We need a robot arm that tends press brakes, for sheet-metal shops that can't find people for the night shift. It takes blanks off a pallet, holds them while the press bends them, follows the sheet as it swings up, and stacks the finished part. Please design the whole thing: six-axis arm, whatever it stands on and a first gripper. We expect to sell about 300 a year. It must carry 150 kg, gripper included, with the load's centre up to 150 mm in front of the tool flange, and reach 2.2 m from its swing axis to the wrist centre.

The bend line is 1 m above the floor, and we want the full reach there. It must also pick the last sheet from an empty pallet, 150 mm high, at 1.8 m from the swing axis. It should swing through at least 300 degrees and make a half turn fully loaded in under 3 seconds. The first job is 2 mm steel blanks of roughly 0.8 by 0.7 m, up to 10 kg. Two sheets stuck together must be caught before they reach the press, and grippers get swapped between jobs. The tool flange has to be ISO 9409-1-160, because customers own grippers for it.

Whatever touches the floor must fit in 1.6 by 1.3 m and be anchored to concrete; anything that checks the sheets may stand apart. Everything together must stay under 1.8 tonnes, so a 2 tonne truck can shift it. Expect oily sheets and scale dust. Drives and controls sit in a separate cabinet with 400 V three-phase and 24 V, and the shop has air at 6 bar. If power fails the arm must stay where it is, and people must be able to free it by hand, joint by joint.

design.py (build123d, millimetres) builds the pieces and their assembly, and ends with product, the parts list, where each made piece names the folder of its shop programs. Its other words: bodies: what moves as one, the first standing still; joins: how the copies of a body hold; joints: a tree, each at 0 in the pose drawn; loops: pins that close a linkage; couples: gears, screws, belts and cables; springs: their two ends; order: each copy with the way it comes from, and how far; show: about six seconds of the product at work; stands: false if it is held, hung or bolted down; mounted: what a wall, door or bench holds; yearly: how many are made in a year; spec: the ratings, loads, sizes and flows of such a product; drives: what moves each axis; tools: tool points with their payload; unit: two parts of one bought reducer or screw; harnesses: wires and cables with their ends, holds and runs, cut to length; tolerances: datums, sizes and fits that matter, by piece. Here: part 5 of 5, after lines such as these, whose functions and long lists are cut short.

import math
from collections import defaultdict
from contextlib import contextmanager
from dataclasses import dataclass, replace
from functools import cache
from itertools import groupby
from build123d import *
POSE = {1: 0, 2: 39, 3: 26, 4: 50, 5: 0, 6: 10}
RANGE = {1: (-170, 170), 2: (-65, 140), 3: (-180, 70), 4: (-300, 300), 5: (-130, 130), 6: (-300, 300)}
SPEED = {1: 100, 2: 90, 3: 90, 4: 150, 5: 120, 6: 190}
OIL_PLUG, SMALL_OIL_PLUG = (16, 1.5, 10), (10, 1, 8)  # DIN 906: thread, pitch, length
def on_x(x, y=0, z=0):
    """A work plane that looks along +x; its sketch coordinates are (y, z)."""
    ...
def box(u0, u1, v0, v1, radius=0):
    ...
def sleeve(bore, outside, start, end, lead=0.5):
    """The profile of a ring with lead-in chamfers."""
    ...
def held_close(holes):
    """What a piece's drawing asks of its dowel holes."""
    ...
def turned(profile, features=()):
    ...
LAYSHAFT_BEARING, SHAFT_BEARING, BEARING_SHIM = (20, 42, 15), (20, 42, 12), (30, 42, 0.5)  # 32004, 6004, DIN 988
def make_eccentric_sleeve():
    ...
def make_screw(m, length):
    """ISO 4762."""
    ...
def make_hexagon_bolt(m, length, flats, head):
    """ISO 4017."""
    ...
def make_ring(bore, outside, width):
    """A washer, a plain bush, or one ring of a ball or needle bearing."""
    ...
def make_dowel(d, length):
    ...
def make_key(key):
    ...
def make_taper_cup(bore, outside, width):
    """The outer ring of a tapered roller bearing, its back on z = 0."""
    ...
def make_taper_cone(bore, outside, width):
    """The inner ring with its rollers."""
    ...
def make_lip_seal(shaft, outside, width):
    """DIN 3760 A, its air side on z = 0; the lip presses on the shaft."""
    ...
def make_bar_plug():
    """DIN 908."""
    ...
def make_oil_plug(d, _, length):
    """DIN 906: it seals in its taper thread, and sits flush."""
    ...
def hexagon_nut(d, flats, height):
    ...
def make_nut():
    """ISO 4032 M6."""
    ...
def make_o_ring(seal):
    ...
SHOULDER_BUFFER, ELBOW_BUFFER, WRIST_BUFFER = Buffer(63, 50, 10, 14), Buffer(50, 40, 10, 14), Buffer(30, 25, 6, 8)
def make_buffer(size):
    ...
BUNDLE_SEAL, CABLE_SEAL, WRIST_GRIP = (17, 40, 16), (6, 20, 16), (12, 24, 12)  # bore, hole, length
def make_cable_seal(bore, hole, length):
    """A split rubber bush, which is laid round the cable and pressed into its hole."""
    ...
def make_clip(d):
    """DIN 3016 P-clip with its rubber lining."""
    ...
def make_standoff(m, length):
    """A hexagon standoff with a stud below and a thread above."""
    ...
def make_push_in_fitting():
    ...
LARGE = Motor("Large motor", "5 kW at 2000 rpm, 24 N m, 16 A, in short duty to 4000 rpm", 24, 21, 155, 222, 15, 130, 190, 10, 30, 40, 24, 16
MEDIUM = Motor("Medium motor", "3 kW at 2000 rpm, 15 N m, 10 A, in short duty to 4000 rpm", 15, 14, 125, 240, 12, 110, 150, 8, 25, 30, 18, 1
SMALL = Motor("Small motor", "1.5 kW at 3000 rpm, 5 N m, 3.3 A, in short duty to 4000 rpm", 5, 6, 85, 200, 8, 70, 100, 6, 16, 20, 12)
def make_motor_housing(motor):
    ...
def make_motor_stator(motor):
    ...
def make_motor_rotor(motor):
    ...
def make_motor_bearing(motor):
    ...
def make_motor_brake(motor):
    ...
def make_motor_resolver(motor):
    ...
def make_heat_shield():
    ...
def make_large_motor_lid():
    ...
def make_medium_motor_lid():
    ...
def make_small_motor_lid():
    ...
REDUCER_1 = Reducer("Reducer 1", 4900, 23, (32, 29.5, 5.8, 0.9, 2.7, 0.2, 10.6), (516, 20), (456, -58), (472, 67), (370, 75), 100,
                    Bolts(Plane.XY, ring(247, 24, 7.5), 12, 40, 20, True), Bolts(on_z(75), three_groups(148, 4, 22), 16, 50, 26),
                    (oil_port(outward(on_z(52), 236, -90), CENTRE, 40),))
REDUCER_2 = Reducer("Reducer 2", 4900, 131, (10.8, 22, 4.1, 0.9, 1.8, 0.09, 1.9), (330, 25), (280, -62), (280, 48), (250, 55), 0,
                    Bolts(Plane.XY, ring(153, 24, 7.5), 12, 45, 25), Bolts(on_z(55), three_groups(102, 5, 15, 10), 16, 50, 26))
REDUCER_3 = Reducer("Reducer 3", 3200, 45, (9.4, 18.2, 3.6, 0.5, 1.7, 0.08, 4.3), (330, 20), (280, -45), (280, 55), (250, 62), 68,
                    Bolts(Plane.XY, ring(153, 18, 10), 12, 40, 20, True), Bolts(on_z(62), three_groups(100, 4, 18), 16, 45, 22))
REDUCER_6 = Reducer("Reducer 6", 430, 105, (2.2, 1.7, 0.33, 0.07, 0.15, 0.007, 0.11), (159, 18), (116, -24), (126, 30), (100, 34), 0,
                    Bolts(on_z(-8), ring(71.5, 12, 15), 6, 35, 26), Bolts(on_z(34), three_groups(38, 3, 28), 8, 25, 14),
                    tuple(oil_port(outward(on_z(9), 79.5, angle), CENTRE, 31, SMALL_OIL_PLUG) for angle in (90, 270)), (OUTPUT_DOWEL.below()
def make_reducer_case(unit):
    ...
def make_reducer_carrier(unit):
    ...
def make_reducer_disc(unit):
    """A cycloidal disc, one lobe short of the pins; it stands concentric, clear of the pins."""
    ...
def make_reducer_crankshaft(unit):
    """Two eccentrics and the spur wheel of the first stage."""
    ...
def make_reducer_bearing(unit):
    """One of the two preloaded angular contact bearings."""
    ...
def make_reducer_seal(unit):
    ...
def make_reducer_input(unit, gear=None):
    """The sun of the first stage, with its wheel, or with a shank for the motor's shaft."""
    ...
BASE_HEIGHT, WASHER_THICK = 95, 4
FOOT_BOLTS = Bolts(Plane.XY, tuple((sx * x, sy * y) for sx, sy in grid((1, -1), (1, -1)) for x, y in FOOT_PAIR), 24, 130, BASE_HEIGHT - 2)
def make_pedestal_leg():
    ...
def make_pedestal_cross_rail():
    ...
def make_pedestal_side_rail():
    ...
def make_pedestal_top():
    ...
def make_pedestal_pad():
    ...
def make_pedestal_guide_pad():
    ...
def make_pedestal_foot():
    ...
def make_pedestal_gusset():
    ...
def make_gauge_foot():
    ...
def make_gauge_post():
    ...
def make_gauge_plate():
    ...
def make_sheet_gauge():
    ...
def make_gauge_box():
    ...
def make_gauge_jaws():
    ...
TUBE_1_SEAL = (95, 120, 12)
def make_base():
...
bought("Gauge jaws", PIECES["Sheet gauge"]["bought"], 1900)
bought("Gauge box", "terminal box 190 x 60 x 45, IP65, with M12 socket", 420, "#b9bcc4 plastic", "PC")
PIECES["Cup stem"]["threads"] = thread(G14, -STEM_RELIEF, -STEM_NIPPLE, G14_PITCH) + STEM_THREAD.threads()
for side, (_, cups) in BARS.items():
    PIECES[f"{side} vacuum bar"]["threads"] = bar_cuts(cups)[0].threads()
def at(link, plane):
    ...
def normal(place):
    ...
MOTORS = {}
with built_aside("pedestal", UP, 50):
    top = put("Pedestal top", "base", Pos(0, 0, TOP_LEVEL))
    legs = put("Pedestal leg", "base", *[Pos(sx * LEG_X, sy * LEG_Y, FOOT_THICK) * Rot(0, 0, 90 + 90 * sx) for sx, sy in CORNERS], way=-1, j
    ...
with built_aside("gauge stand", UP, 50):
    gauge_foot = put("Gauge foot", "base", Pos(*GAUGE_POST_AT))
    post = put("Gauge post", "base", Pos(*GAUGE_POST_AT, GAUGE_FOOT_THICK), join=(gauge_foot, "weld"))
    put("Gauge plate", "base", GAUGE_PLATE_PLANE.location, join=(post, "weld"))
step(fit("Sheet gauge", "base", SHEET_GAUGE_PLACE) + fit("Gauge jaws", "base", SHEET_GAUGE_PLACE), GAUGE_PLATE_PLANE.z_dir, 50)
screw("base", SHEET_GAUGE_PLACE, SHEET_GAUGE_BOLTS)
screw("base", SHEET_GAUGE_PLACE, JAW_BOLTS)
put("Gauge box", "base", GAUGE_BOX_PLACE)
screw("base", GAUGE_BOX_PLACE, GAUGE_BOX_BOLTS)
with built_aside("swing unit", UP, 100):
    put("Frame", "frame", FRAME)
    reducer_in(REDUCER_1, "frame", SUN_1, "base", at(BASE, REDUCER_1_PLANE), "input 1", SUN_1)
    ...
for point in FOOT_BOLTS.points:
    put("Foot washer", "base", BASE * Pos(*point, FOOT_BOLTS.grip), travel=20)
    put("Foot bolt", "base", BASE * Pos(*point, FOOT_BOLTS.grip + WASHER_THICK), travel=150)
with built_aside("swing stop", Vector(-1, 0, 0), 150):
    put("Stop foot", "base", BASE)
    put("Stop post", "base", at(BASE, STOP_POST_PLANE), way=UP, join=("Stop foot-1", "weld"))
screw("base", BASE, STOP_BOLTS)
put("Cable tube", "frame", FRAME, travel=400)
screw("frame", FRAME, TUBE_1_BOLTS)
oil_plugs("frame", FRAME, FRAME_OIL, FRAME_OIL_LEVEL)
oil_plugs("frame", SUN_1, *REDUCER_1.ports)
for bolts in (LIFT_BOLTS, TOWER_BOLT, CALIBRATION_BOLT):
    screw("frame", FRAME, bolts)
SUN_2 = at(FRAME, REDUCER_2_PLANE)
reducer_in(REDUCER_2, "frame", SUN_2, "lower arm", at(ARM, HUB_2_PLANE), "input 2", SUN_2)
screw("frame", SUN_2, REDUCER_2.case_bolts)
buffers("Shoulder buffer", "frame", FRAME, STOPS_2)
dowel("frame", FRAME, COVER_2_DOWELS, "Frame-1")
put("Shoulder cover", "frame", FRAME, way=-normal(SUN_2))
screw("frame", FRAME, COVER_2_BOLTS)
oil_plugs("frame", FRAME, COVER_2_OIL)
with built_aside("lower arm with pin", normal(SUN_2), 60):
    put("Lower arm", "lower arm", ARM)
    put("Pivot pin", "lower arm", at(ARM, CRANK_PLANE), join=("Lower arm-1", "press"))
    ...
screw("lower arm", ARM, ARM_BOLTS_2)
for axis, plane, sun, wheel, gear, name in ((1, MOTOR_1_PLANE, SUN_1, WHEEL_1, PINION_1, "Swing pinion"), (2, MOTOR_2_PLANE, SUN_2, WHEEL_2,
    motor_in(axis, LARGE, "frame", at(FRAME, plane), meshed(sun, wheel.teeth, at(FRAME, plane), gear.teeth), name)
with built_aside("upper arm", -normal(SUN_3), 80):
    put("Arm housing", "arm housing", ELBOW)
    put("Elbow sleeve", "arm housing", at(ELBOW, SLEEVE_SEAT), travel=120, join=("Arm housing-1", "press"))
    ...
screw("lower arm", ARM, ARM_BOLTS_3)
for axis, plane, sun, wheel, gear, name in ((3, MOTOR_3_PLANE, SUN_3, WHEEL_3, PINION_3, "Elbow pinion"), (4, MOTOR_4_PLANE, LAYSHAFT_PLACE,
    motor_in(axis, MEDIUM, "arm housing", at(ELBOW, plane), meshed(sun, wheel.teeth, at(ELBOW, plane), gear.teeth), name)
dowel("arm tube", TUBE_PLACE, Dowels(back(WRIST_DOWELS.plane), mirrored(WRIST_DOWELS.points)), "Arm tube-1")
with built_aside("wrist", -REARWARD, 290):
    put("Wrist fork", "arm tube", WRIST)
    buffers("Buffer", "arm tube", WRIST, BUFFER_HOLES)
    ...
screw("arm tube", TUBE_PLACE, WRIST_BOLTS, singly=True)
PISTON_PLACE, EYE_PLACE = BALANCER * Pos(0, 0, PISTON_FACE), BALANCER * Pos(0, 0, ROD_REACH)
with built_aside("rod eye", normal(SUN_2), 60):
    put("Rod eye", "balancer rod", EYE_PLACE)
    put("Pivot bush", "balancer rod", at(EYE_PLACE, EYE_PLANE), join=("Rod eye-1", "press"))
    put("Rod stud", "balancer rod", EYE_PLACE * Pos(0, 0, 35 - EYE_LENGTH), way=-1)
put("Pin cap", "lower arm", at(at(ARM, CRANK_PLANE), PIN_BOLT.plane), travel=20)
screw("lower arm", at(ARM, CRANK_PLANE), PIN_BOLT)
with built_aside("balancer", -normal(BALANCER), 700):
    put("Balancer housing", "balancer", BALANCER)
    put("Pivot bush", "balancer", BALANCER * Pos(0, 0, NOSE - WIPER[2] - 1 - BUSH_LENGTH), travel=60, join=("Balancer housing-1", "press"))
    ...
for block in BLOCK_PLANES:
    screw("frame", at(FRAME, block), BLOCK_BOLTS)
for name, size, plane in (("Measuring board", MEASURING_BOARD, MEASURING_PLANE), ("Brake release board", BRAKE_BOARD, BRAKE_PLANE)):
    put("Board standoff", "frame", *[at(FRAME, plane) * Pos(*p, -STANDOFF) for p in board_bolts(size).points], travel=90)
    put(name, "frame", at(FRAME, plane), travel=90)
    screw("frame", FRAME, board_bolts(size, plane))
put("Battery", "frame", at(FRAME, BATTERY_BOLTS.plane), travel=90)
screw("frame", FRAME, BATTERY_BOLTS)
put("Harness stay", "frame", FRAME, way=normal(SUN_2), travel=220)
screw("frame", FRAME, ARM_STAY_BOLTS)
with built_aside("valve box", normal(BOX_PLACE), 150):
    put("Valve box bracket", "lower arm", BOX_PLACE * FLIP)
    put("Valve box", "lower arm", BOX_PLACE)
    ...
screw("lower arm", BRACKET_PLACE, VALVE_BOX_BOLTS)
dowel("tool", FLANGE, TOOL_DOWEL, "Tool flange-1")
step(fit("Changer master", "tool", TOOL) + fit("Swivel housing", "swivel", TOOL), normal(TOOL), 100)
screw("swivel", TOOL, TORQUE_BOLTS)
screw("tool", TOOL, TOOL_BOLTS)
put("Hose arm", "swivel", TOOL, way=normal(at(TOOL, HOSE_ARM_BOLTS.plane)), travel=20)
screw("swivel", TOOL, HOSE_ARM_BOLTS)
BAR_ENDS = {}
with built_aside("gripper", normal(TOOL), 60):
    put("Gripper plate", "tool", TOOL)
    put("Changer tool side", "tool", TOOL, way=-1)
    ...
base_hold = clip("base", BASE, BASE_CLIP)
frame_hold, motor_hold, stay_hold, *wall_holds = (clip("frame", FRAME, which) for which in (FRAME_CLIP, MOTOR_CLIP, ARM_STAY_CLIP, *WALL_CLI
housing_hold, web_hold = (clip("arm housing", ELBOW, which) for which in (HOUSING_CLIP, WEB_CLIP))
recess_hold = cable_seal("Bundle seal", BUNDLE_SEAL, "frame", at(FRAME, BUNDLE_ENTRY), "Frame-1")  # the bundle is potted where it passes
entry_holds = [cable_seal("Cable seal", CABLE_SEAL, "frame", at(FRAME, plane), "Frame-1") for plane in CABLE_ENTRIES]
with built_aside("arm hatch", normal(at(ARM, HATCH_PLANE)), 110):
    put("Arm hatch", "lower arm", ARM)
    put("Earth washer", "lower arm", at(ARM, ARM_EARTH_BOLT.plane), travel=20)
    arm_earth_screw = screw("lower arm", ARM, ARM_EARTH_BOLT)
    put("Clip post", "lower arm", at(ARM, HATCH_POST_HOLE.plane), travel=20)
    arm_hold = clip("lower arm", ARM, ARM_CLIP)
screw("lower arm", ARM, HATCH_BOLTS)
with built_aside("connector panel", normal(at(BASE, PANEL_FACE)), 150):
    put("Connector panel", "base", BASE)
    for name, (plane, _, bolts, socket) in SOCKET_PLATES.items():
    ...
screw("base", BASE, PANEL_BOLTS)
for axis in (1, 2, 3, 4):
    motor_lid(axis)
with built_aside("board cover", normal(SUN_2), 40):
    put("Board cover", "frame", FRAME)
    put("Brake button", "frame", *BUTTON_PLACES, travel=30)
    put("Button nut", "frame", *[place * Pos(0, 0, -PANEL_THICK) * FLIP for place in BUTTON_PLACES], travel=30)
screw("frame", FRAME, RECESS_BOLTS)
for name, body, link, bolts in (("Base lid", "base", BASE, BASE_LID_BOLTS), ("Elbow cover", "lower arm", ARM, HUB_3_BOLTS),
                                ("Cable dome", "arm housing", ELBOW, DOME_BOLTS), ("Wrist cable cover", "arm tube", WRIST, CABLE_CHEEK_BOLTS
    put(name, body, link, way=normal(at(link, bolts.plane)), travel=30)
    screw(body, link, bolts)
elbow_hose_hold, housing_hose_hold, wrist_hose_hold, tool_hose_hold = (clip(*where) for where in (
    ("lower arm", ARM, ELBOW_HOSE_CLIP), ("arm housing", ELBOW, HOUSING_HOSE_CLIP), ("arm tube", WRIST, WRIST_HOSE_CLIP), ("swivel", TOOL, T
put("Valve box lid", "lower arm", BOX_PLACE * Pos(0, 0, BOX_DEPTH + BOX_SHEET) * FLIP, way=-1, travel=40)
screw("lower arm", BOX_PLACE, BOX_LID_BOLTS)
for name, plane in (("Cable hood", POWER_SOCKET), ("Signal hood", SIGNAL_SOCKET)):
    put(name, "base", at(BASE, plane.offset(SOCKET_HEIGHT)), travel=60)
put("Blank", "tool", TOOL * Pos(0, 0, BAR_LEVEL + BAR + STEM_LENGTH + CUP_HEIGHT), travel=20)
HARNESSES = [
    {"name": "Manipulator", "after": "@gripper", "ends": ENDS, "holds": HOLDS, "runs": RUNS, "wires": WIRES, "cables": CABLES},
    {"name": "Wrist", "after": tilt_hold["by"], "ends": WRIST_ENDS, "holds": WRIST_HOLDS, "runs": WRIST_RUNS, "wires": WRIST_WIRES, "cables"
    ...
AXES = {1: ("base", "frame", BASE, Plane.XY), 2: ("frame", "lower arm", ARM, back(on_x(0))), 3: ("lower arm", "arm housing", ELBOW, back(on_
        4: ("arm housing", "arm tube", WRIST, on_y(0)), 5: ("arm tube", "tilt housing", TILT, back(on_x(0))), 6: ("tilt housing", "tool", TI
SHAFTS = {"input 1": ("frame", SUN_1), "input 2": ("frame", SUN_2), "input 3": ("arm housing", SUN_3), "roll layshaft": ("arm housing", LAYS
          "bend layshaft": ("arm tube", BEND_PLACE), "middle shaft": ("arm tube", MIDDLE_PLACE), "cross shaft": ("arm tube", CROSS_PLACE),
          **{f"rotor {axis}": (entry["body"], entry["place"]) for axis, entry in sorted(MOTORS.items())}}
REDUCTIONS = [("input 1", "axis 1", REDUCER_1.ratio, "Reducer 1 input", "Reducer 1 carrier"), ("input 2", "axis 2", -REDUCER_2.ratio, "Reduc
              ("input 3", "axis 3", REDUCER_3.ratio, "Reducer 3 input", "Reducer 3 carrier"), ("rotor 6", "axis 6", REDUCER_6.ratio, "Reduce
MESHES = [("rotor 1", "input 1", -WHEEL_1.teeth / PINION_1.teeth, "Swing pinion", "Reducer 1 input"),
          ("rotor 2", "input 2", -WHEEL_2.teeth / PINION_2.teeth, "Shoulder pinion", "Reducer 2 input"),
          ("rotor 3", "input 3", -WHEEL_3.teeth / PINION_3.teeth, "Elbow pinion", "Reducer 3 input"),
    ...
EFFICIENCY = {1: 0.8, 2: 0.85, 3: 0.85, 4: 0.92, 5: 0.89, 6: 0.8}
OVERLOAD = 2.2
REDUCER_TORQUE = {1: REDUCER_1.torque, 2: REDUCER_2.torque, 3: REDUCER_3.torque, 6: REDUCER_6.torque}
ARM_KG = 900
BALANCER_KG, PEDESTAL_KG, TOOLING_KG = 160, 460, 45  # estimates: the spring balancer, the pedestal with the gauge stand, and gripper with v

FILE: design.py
def ratio_to(joint):
    """Turns of a shaft for one turn of its axis."""
    return next((abs(ratio) * ratio_to(drive) for follows, drive, ratio, *_ in REDUCTIONS + MESHES if follows == joint), 1)


def hinge(name, on, moves, place, **more):
    return {"name": name, "type": "hinge", "on": on, "moves": moves, "at": place.position, "axis": normal(place), **more}


def drive(axis):
    entry = MOTORS[axis]
    rated = math.floor(entry["motor"].torque * ratio_to(f"rotor {axis}") * EFFICIENCY[axis] / 10) * 10
    return {"joint": f"axis {axis}", "by": [entry["housing"], entry["rotor"]], "rated": min(rated, REDUCER_TORQUE.get(axis, rated)),
            "peak": round(OVERLOAD * rated), "speed": SPEED[axis], "brake": True}


def move(seconds, *angles):
    return {"move": {f"axis {axis}": angle - POSE[axis] for axis, angle in enumerate(angles, 1)}, "seconds": seconds}


def copies(name, shape):
    return [Solid(shape.solid().wrapped.Moved(place.wrapped)) for place in PLACES[name]]


if __name__ == "__main__":
    assembly = Compound(children=[
        *copies("Pedestal top", make_pedestal_top()),  # Pedestal top
        *copies("Pedestal leg", make_pedestal_leg()),  # Pedestal leg
        *copies("Pedestal cross rail", make_pedestal_cross_rail()),  # Pedestal cross rail
        *copies("Pedestal side rail", make_pedestal_side_rail()),  # Pedestal side rail
        *copies("Pedestal foot", make_pedestal_foot()),  # Pedestal foot
        *copies("Pedestal gusset", make_pedestal_gusset()),  # Pedestal gusset
        *copies("Pedestal guide pad", make_pedestal_guide_pad()),  # Pedestal guide pad
        *copies("Pedestal pad", make_pedestal_pad()),  # Pedestal pad
        *copies("Dowel 16x40", make_dowel(16, 40)),  # Dowel 16x40
        *copies("Gauge foot", make_gauge_foot()),  # Gauge foot
        *copies("Gauge post", make_gauge_post()),  # Gauge post
        *copies("Gauge plate", make_gauge_plate()),  # Gauge plate
        *copies("Sheet gauge", make_sheet_gauge()),  # Sheet gauge
        *copies("Gauge jaws", make_gauge_jaws()),  # Gauge jaws
        *copies("Screw M6x12", make_screw(6, 12)),  # Screw M6x12
        *copies("Screw M6x35", make_screw(6, 35)),  # Screw M6x35
        *copies("Gauge box", make_gauge_box()),  # Gauge box
        *copies("Frame", make_frame()),  # Frame
        *copies("Reducer 1 case", make_reducer_case(REDUCER_1)),  # Reducer 1 case
        *copies("Reducer 1 carrier", make_reducer_carrier(REDUCER_1)),  # Reducer 1 carrier
        *copies("Reducer 1 input", make_reducer_input(REDUCER_1, WHEEL_1)),  # Reducer 1 input
        *copies("Reducer 1 bearing", make_reducer_bearing(REDUCER_1)),  # Reducer 1 bearing
        *copies("Reducer 1 seal", make_reducer_seal(REDUCER_1)),  # Reducer 1 seal
        *copies("Reducer 1 O-ring", make_o_ring(REDUCER_1.o_ring)),  # Reducer 1 O-ring
        *copies("Reducer 1 face O-ring", make_o_ring(REDUCER_1.face_o_ring)),  # Reducer 1 face O-ring
        *copies("Reducer 1 disc", make_reducer_disc(REDUCER_1)),  # Reducer 1 disc
        *copies("Reducer 1 crankshaft", make_reducer_crankshaft(REDUCER_1)),  # Reducer 1 crankshaft
        *copies("Painted screw M12x40", make_screw(12, 40)),  # Painted screw M12x40
        *copies("Base", make_base()),  # Base
        *copies("Swing seal", make_lip_seal(*TUBE_1_SEAL)),  # Swing seal
        *copies("Screw M16x50", make_screw(16, 50)),  # Screw M16x50
        *copies("Foot washer", make_ring(25, 44, WASHER_THICK)),  # Foot washer
        *copies("Foot bolt", make_hexagon_bolt(24, FOOT_BOLTS.length, 36, 15)),  # Foot bolt
        *copies("Stop foot", make_stop_foot()),  # Stop foot
        *copies("Stop post", make_stop_post()),  # Stop post
        *copies("Screw M16x40", make_screw(16, 40)),  # Screw M16x40
        *copies("Cable tube", make_cable_tube()),  # Cable tube
        *copies("Screw M6x16", make_screw(6, 16)),  # Screw M6x16
        *copies("Oil plug", make_oil_plug(*OIL_PLUG)),  # Oil plug
        *copies("Screw M16x20", make_screw(16, 20)),  # Screw M16x20
        *copies("Painted screw M12x16", make_screw(12, 16)),  # Painted screw M12x16
        *copies("Screw M10x10", make_screw(10, 10)),  # Screw M10x10
        *copies("Reducer 2 case", make_reducer_case(REDUCER_2)),  # Reducer 2 case
        *copies("Reducer 2 carrier", make_reducer_carrier(REDUCER_2)),  # Reducer 2 carrier
        *copies("Reducer 2 input", make_reducer_input(REDUCER_2, WHEEL_2)),  # Reducer 2 input
        *copies("Reducer 2 bearing", make_reducer_bearing(REDUCER_2)),  # Reducer 2 bearing
        *copies("Reducer 2 seal", make_reducer_seal(REDUCER_2)),  # Reducer 2 seal
        *copies("Reducer 2 O-ring", make_o_ring(REDUCER_2.o_ring)),  # Reducer 2 O-ring
        *copies("Reducer 2 disc", make_reducer_disc(REDUCER_2)),  # Reducer 2 disc
        *copies("Reducer 2 crankshaft", make_reducer_crankshaft(REDUCER_2)),  # Reducer 2 crankshaft
        *copies("Screw M12x45", make_screw(12, 45)),  # Screw M12x45
        *copies("Shoulder buffer", make_buffer(SHOULDER_BUFFER)),  # Shoulder buffer
        *copies("Dowel 8x20", make_dowel(8, 20)),  # Dowel 8x20
        *copies("Shoulder cover", make_shoulder_cover()),  # Shoulder cover
        *copies("Painted screw M10x35", make_screw(10, 35)),  # Painted screw M10x35
        *copies("Lower arm", make_lower_arm()),  # Lower arm
        *copies("Pivot pin", make_pivot_pin()),  # Pivot pin
        *copies("Elbow seal", make_lip_seal(*TUBE_3_SEAL)),  # Elbow seal
        *copies("Elbow buffer", make_buffer(ELBOW_BUFFER)),  # Elbow buffer
        *copies("Calibration cover", make_calibration_cover()),  # Calibration cover
        *copies("Screw M8x16", make_screw(8, 16)),  # Screw M8x16
        *copies("Large motor housing", make_motor_housing(LARGE)),  # Large motor housing
        *copies("Large motor O-ring", make_o_ring(LARGE.o_ring)),  # Large motor O-ring
        *copies("Large motor stator", make_motor_stator(LARGE)),  # Large motor stator
        *copies("Large motor brake", make_motor_brake(LARGE)),  # Large motor brake
        *copies("Large motor resolver", make_motor_resolver(LARGE)),  # Large motor resolver

        *copies("Large motor bearing", make_motor_bearing(LARGE)),  # Large motor bearing
        *copies("Large motor rotor", make_motor_rotor(LARGE)),  # Large motor rotor
        *copies("Swing pinion", make_swing_pinion()),  # Swing pinion
        *copies("Painted screw M10x30", make_screw(10, 30)),  # Painted screw M10x30
        *copies("Shoulder pinion", make_shoulder_pinion()),  # Shoulder pinion
        *copies("Arm housing", make_arm_housing()),  # Arm housing
        *copies("Elbow sleeve", make_elbow_sleeve()),  # Elbow sleeve
        *copies("Reducer 3 case", make_reducer_case(REDUCER_3)),  # Reducer 3 case
        *copies("Reducer 3 carrier", make_reducer_carrier(REDUCER_3)),  # Reducer 3 carrier
        *copies("Reducer 3 input", make_reducer_input(REDUCER_3, WHEEL_3)),  # Reducer 3 input
        *copies("Reducer 3 bearing", make_reducer_bearing(REDUCER_3)),  # Reducer 3 bearing
        *copies("Reducer 3 seal", make_reducer_seal(REDUCER_3)),  # Reducer 3 seal
        *copies("Reducer 3 O-ring", make_o_ring(REDUCER_3.o_ring)),  # Reducer 3 O-ring
        *copies("Reducer 3 face O-ring", make_o_ring(REDUCER_3.face_o_ring)),  # Reducer 3 face O-ring
        *copies("Reducer 3 disc", make_reducer_disc(REDUCER_3)),  # Reducer 3 disc
        *copies("Reducer 3 crankshaft", make_reducer_crankshaft(REDUCER_3)),  # Reducer 3 crankshaft
        *copies("Front tube bearing cup", make_taper_cup(*FRONT_BEARING)),  # Front tube bearing cup
        *copies("Rear tube bearing cup", make_taper_cup(*REAR_BEARING)),  # Rear tube bearing cup
        *copies("Front tube bearing cone", make_taper_cone(*FRONT_BEARING)),  # Front tube bearing cone
        *copies("Front tube seal", make_lip_seal(*FRONT_SEAL)),  # Front tube seal
        *copies("Arm tube", make_arm_tube()),  # Arm tube
        *copies("Rear tube bearing cone", make_taper_cone(*REAR_BEARING)),  # Rear tube bearing cone
        *copies("Tube key", make_key(KEYS["Tube key"])),  # Tube key
        *copies("Eccentric sleeve", make_eccentric_sleeve()),  # Eccentric sleeve
        *copies("Layshaft bearing cup", make_taper_cup(*LAYSHAFT_BEARING)),  # Layshaft bearing cup
        *copies("Roll layshaft", make_roll_layshaft()),  # Roll layshaft
        *copies("Roll layshaft wheel", make_roll_layshaft_wheel()),  # Roll layshaft wheel
        *copies("Layshaft bearing cone", make_taper_cone(*LAYSHAFT_BEARING)),  # Layshaft bearing cone
        *copies("Tube wheel", make_tube_wheel()),  # Tube wheel
        *copies("Tube nut", make_tube_nut()),  # Tube nut
        *copies("Gear cover", make_gear_cover()),  # Gear cover
        *copies("Bearing shim", turned(box(BEARING_SHIM[0] / 2, BEARING_SHIM[1] / 2 - 0.1, 0, BEARING_SHIM[2]))),  # Bearing shim
        *copies("Painted screw M8x35", make_screw(8, 35)),  # Painted screw M8x35
        *copies("Rear tube seal", make_lip_seal(*REAR_SEAL)),  # Rear tube seal
        *copies("Plug bracket", make_plug_bracket()),  # Plug bracket
        *copies("Junction hood", make_junction_hood()),  # Junction hood
        *copies("Painted screw M6x16", make_screw(6, 16)),  # Painted screw M6x16
        *copies("Screw M16x45", make_screw(16, 45)),  # Screw M16x45
        *copies("Medium motor housing", make_motor_housing(MEDIUM)),  # Medium motor housing
        *copies("Medium motor O-ring", make_o_ring(MEDIUM.o_ring)),  # Medium motor O-ring
        *copies("Medium motor stator", make_motor_stator(MEDIUM)),  # Medium motor stator
        *copies("Medium motor brake", make_motor_brake(MEDIUM)),  # Medium motor brake
        *copies("Medium motor resolver", make_motor_resolver(MEDIUM)),  # Medium motor resolver
        *copies("Medium motor bearing", make_motor_bearing(MEDIUM)),  # Medium motor bearing
        *copies("Medium motor rotor", make_motor_rotor(MEDIUM)),  # Medium motor rotor
        *copies("Elbow pinion", make_elbow_pinion()),  # Elbow pinion
        *copies("Painted screw M8x25", make_screw(8, 25)),  # Painted screw M8x25
        *copies("Roll pinion", make_roll_pinion()),  # Roll pinion
        *copies("Wrist fork", make_wrist_fork()),  # Wrist fork
        *copies("Buffer", make_buffer(WRIST_BUFFER)),  # Buffer
        *copies("Tilt seal", make_lip_seal(*TILT_SEAL)),  # Tilt seal
        *copies("Tilt bearing cup", make_taper_cup(*TILT_BEARING)),  # Tilt bearing cup
        *copies("Bend layshaft", make_bend_layshaft()),  # Bend layshaft
        *copies("Motor adapter", make_motor_adapter()),  # Motor adapter
        *copies("Small motor housing", make_motor_housing(SMALL)),  # Small motor housing
        *copies("Small motor O-ring", make_o_ring(SMALL.o_ring)),  # Small motor O-ring
        *copies("Small motor stator", make_motor_stator(SMALL)),  # Small motor stator
        *copies("Small motor brake", make_motor_brake(SMALL)),  # Small motor brake
        *copies("Small motor resolver", make_motor_resolver(SMALL)),  # Small motor resolver
        *copies("Small motor bearing", make_motor_bearing(SMALL)),  # Small motor bearing
        *copies("Small motor rotor", make_motor_rotor(SMALL)),  # Small motor rotor
        *copies("Tilt housing", make_tilt_housing()),  # Tilt housing
        *copies("Reducer 6 case", make_reducer_case(REDUCER_6)),  # Reducer 6 case
        *copies("Reducer 6 carrier", make_reducer_carrier(REDUCER_6)),  # Reducer 6 carrier
        *copies("Reducer 6 input", make_reducer_input(REDUCER_6)),  # Reducer 6 input
        *copies("Reducer 6 bearing", make_reducer_bearing(REDUCER_6)),  # Reducer 6 bearing
        *copies("Reducer 6 seal", make_reducer_seal(REDUCER_6)),  # Reducer 6 seal
        *copies("Reducer 6 O-ring", make_o_ring(REDUCER_6.o_ring)),  # Reducer 6 O-ring
        *copies("Reducer 6 disc", make_reducer_disc(REDUCER_6)),  # Reducer 6 disc
        *copies("Reducer 6 crankshaft", make_reducer_crankshaft(REDUCER_6)),  # Reducer 6 crankshaft
        *copies("Small oil plug", make_oil_plug(*SMALL_OIL_PLUG)),  # Small oil plug
        *copies("Cable grip", make_cable_seal(*WRIST_GRIP)),  # Cable grip
        *copies("Small motor lid", make_small_motor_lid()),  # Small motor lid
        *copies("Painted screw M4x10", make_screw(4, 10)),  # Painted screw M4x10
        *copies("Tilt cap", make_tilt_cap()),  # Tilt cap
        *copies("Painted screw M5x50", make_screw(5, 50)),  # Painted screw M5x50
        *copies("Dowel 12x30", make_dowel(12, 30)),  # Dowel 12x30
        *copies("Preload shim", make_preload_shim()),  # Preload shim
        *copies("Tilt bearing cone", make_taper_cone(*TILT_BEARING)),  # Tilt bearing cone
        *copies("Rim gear", make_rim_gear()),  # Rim gear
        *copies("Screw M12x80", make_screw(12, 80)),  # Screw M12x80
        *copies("Hollow trunnion", make_hollow_trunnion()),  # Hollow trunnion
        *copies("Screw M6x45", make_screw(6, 45)),  # Screw M6x45
        *copies("Trunnion seal", make_lip_seal(*TRUNNION_SEAL)),  # Trunnion seal
        *copies("Cross shaft", make_cross_shaft()),  # Cross shaft
        *copies("Bevel key", make_key(KEYS["Bevel key"])),  # Bevel key
        *copies("Bevel wheel", make_bevel_wheel()),  # Bevel wheel
        *copies("Ball bearing outer ring", make_ring(27.1, *SHAFT_BEARING[1:])),  # Ball bearing outer ring
        *copies("Ball bearing inner ring", make_ring(SHAFT_BEARING[0], 27, SHAFT_BEARING[2])),  # Ball bearing inner ring
        *copies("Middle shaft", make_middle_shaft()),  # Middle shaft
        *copies("Middle shaft wheel", make_middle_shaft_wheel()),  # Middle shaft wheel
        *copies("Bend layshaft wheel", make_bend_layshaft_wheel()),  # Bend layshaft wheel
        *copies("Dowel 6x16", make_dowel(6, 16)),  # Dowel 6x16
        *copies("Wrist gear cover", make_wrist_gear_cover()),  # Wrist gear cover
        *copies("Painted screw M6x30", make_screw(6, 30)),  # Painted screw M6x30
        *copies("Bevel pinion", make_bevel_pinion()),  # Bevel pinion
        *copies("Heat shield", make_heat_shield()),  # Heat shield
        *copies("Screw M5x10", make_screw(5, 10)),  # Screw M5x10
        *copies("Cable clip 14", make_clip(14)),  # Cable clip 14
        *copies("Nut", make_nut()),  # Nut
        *copies("Cable clip 12", make_clip(12)),  # Cable clip 12
        *copies("Torque link", make_torque_link()),  # Torque link
        *copies("Tool flange", make_tool_flange()),  # Tool flange
        *copies("Screw M8x25", make_screw(8, 25)),  # Screw M8x25
        *copies("Rod eye", make_rod_eye()),  # Rod eye
        *copies("Pivot bush", make_ring(PIN_D, BUSH_D, BUSH_LENGTH)),  # Pivot bush
        *copies("Rod stud", turned(sleeve(0, 20, -70, 0))),  # Rod stud
        *copies("Pin cap", make_pin_cap()),  # Pin cap
        *copies("Painted screw M10x20", make_screw(10, 20)),  # Painted screw M10x20
        *copies("Balancer housing", make_balancer_housing()),  # Balancer housing
        *copies("Rod wiper", make_lip_seal(*WIPER)),  # Rod wiper
        *copies("Outer spring", make_outer_spring()),  # Outer spring
        *copies("Inner spring", make_inner_spring()),  # Inner spring
        *copies("Piston rod", make_piston_rod()),  # Piston rod
        *copies("Piston", make_piston()),  # Piston
        *copies("Screw M20x120", make_screw(20, 120)),  # Screw M20x120
        *copies("Balancer drum", make_balancer_drum()),  # Balancer drum
        *copies("Painted screw M8x40", make_screw(8, 40)),  # Painted screw M8x40
        *copies("Trunnion block", make_trunnion_block()),  # Trunnion block
        *copies("Rod guide", make_rod_guide()),  # Rod guide
        *copies("Tail bush", make_ring(*TAIL_BUSH)),  # Tail bush
        *copies("Painted screw M8x16", make_screw(8, 16)),  # Painted screw M8x16
        *copies("Guide cap", make_guide_cap()),  # Guide cap
        *copies("Painted screw M4x8", make_screw(4, 8)),  # Painted screw M4x8
        *copies("Painted screw M16x55", make_screw(16, 55)),  # Painted screw M16x55
        *copies("Board standoff", make_standoff(*STANDOFFS["Board standoff"])),  # Board standoff
        *copies("Measuring board", make_measuring_board()),  # Measuring board
        *copies("Screw M4x8", make_screw(4, 8)),  # Screw M4x8
        *copies("Brake release board", make_brake_release_board()),  # Brake release board
        *copies("Battery", make_battery()),  # Battery
        *copies("Screw M4x10", make_screw(4, 10)),  # Screw M4x10
        *copies("Harness stay", make_harness_stay()),  # Harness stay
        *copies("Screw M8x20", make_screw(8, 20)),  # Screw M8x20
        *copies("Valve box bracket", make_valve_box_bracket()),  # Valve box bracket
        *copies("Valve box", make_valve_box()),  # Valve box
        *copies("Lid post", make_standoff(*STANDOFFS["Lid post"])),  # Lid post
        *copies("Valve island", make_valve_island()),  # Valve island
        *copies("Screw M5x12", make_screw(5, 12)),  # Screw M5x12
        *copies("Grommet", make_grommet()),  # Grommet
        *copies("Dowel 12x20", make_dowel(12, 20)),  # Dowel 12x20
        *copies("Changer master", make_changer_master()),  # Changer master
        *copies("Swivel housing", make_swivel_housing()),  # Swivel housing
        *copies("Screw M12x25", make_screw(12, 25)),  # Screw M12x25
        *copies("Hose arm", make_hose_arm()),  # Hose arm
        *copies("Gripper plate", make_gripper_plate()),  # Gripper plate
        *copies("Changer tool side", make_changer_tool_side()),  # Changer tool side
        *copies("Screw M10x35", make_screw(10, 35)),  # Screw M10x35
        *copies("Rear vacuum bar", make_rear_vacuum_bar()),  # Rear vacuum bar
        *copies("Screw M6x30", make_screw(6, 30)),  # Screw M6x30
        *copies("Cup stem", make_cup_stem()),  # Cup stem
        *copies("Suction cup", make_suction_cup()),  # Suction cup
        *copies("Cup fitting", make_cup_fitting()),  # Cup fitting
        *copies("Push-in fitting", make_push_in_fitting()),  # Push-in fitting
        *copies("Front vacuum bar", make_front_vacuum_bar()),  # Front vacuum bar
        *copies("Bar plug", make_bar_plug()),  # Bar plug
        *copies("Cable clip 32", make_clip(32)),  # Cable clip 32
        *copies("Cable clip 22", make_clip(22)),  # Cable clip 22
        *copies("Cable clip 26", make_clip(26)),  # Cable clip 26
        *copies("Screw M6x10", make_screw(6, 10)),  # Screw M6x10
        *copies("Cable clip 6", make_clip(6)),  # Cable clip 6
        *copies("Bundle seal", make_cable_seal(*BUNDLE_SEAL)),  # Bundle seal
        *copies("Cable seal", make_cable_seal(*CABLE_SEAL)),  # Cable seal
        *copies("Arm hatch", make_arm_hatch()),  # Arm hatch
        *copies("Earth washer", make_ring(6.4, 12, 1.6)),  # Earth washer
        *copies("Screw M6x8", make_screw(6, 8)),  # Screw M6x8
        *copies("Clip post", make_standoff(*STANDOFFS["Clip post"])),  # Clip post
        *copies("Connector panel", make_connector_panel()),  # Connector panel
        *copies("Power plate", make_power_plate()),  # Power plate
        *copies("Panel socket", make_panel_socket(POWER_CODE)),  # Panel socket
        *copies("Signal plate", make_signal_plate()),  # Signal plate
        *copies("Signal socket", make_panel_socket(SIGNAL_CODE)),  # Signal socket
        *copies("Blanking plate", make_blanking_plate()),  # Blanking plate
        *copies("Air bulkhead", make_air_bulkhead()),  # Air bulkhead
        *copies("Bulkhead nut", make_bulkhead_nut()),  # Bulkhead nut
        *copies("Large motor lid", make_large_motor_lid()),  # Large motor lid
        *copies("Medium motor lid", make_medium_motor_lid()),  # Medium motor lid
        *copies("Board cover", make_board_cover()),  # Board cover
        *copies("Brake button", make_brake_button()),  # Brake button
        *copies("Button nut", hexagon_nut(BUTTON_THREAD[0], 19, 4)),  # Button nut
        *copies("Painted screw M6x12", make_screw(6, 12)),  # Painted screw M6x12
        *copies("Base lid", make_base_lid()),  # Base lid
        *copies("Elbow cover", make_elbow_cover()),  # Elbow cover
        *copies("Cable dome", make_cable_dome()),  # Cable dome
        *copies("Painted screw M6x20", make_screw(6, 20)),  # Painted screw M6x20
        *copies("Wrist cable cover", make_wrist_cable_cover()),  # Wrist cable cover
        *copies("Cable clip 42", make_clip(42)),  # Cable clip 42
        *copies("Cable clip 56", make_clip(56)),  # Cable clip 56
        *copies("Valve box lid", make_valve_box_lid()),  # Valve box lid
        *copies("Cable hood", make_cable_hood(POWER_CODE)),  # Cable hood
        *copies("Signal hood", make_cable_hood(SIGNAL_CODE)),  # Signal hood
        *copies("Blank", make_blank()),  # Blank
    ])

product = {
    "name": "Six-axis press brake tending robot, 150 kg at 2.2 m",
    "yearly": 300,
    "pieces": PIECES,
    "bodies": dict(BODIES),
    "joins": JOINS,
    "joints": [
        # The ranges are the bare robot's; with this gripper and its hose the controller keeps axis 4 within 200 degrees of zero, and axis 5 within 110
        *(hinge(f"axis {axis}", on, moves, at(link, plane), range=[end - POSE[axis] for end in RANGE[axis]]) for axis, (on, moves, link, plane) in AXES.items()),
        *(hinge(name, on, name, place) for name, (on, place) in SHAFTS.items()),
        hinge("torque link", "tilt housing", "swivel", at(TOOL, TORQUE_BOLTS.plane) * Pos(*TORQUE_PIN, TORQUE_BOLTS.grip / 2)),
        hinge("balancer swing", "frame", "balancer", at(BALANCER, on_x(0))),
        {"name": "balancer stroke", "type": "slide", "on": "balancer", "moves": "balancer rod", "at": BALANCER.position, "axis": normal(BALANCER)},
    ],
    "loops": [{"between": ["balancer rod", "lower arm"], "at": EYE_PLACE.position, "axis": normal(SUN_2)},
              {"between": ["swivel", "tool"], "at": (TOOL * Pos(0, 0, MASTER_THICK / 2)).position, "axis": normal(TOOL)}],
    "couples": [{"follows": follows, "drive": driver, "ratio": ratio, "between": [f"{a}-1", f"{b}-1"], **({"unit": True} if b.endswith("carrier") else {})}
                for follows, driver, ratio, a, b in REDUCTIONS + MESHES],
    "springs": [{"copy": f"{name} spring-1", "from": ["balancer rod", (PISTON_PLACE * Pos(0, 0, ahead)).position], "to": ["balancer", (BALANCER * Pos(0, 0, SPRING_SEAT + ahead)).position]}
                for name, ahead in (("Outer", 0), ("Inner", SPRING_STEP))],
    "drives": [drive(axis) for axis in AXES],  # at full reach the balancer takes 2,300 of the 7,000 N m on axis 2
    "tools": [{"on": "Tool flange-1", "at": TOOL.position, "payload_kg": 150}],
    "harnesses": HARNESSES,
    "tolerances": {"Rim gear": held_close(RIM_DOWEL_HOLES), "Tilt housing": held_close(RIM_DOWELS.on(on_x(0)).below()),
                   "Tool flange": held_close(TOOL_DOWEL.below())},
    "order": STEPS[0],
    "stands": False,
    "mounted": [*feet, gauge_foot],
    "spec": {"grams": 1000 * (ARM_KG + BALANCER_KG + PEDESTAL_KG + TOOLING_KG), "mates": [["Tool flange-1", "PCD 160"]],
             # The 0.8 bar is a vacuum, below the air's pressure
             "flows": [{"of": "air", "bar": 0.8, "in": (PLACES["Cup fitting"][cup] * Pos(0, 0, 12)).position, "out": (BAR_ENDS[end][1] * Pos(0, 0, 16)).position, "bore": 5}
                       for cup, end in ((0, ("Rear", "right")), (-1, ("Front", "left")))]},
    "show": [move(1.0, 0, 15, 20, 0, 55, 60), move(1.5, -110, 20, 15, 0, 55, -50), move(1.0, -110, 68, 12, 0, 10, -50), move(1.0, -110, 15, 0, 0, 75, -50),
             move(2.0, 70, -10, -20, 180, 60, 150), move(1.5, 0, 30, 38, 0, 22, 60), move(0.8, 0, 42, 26, 0, 22, 60), move(1.2, *POSE.values())],
}
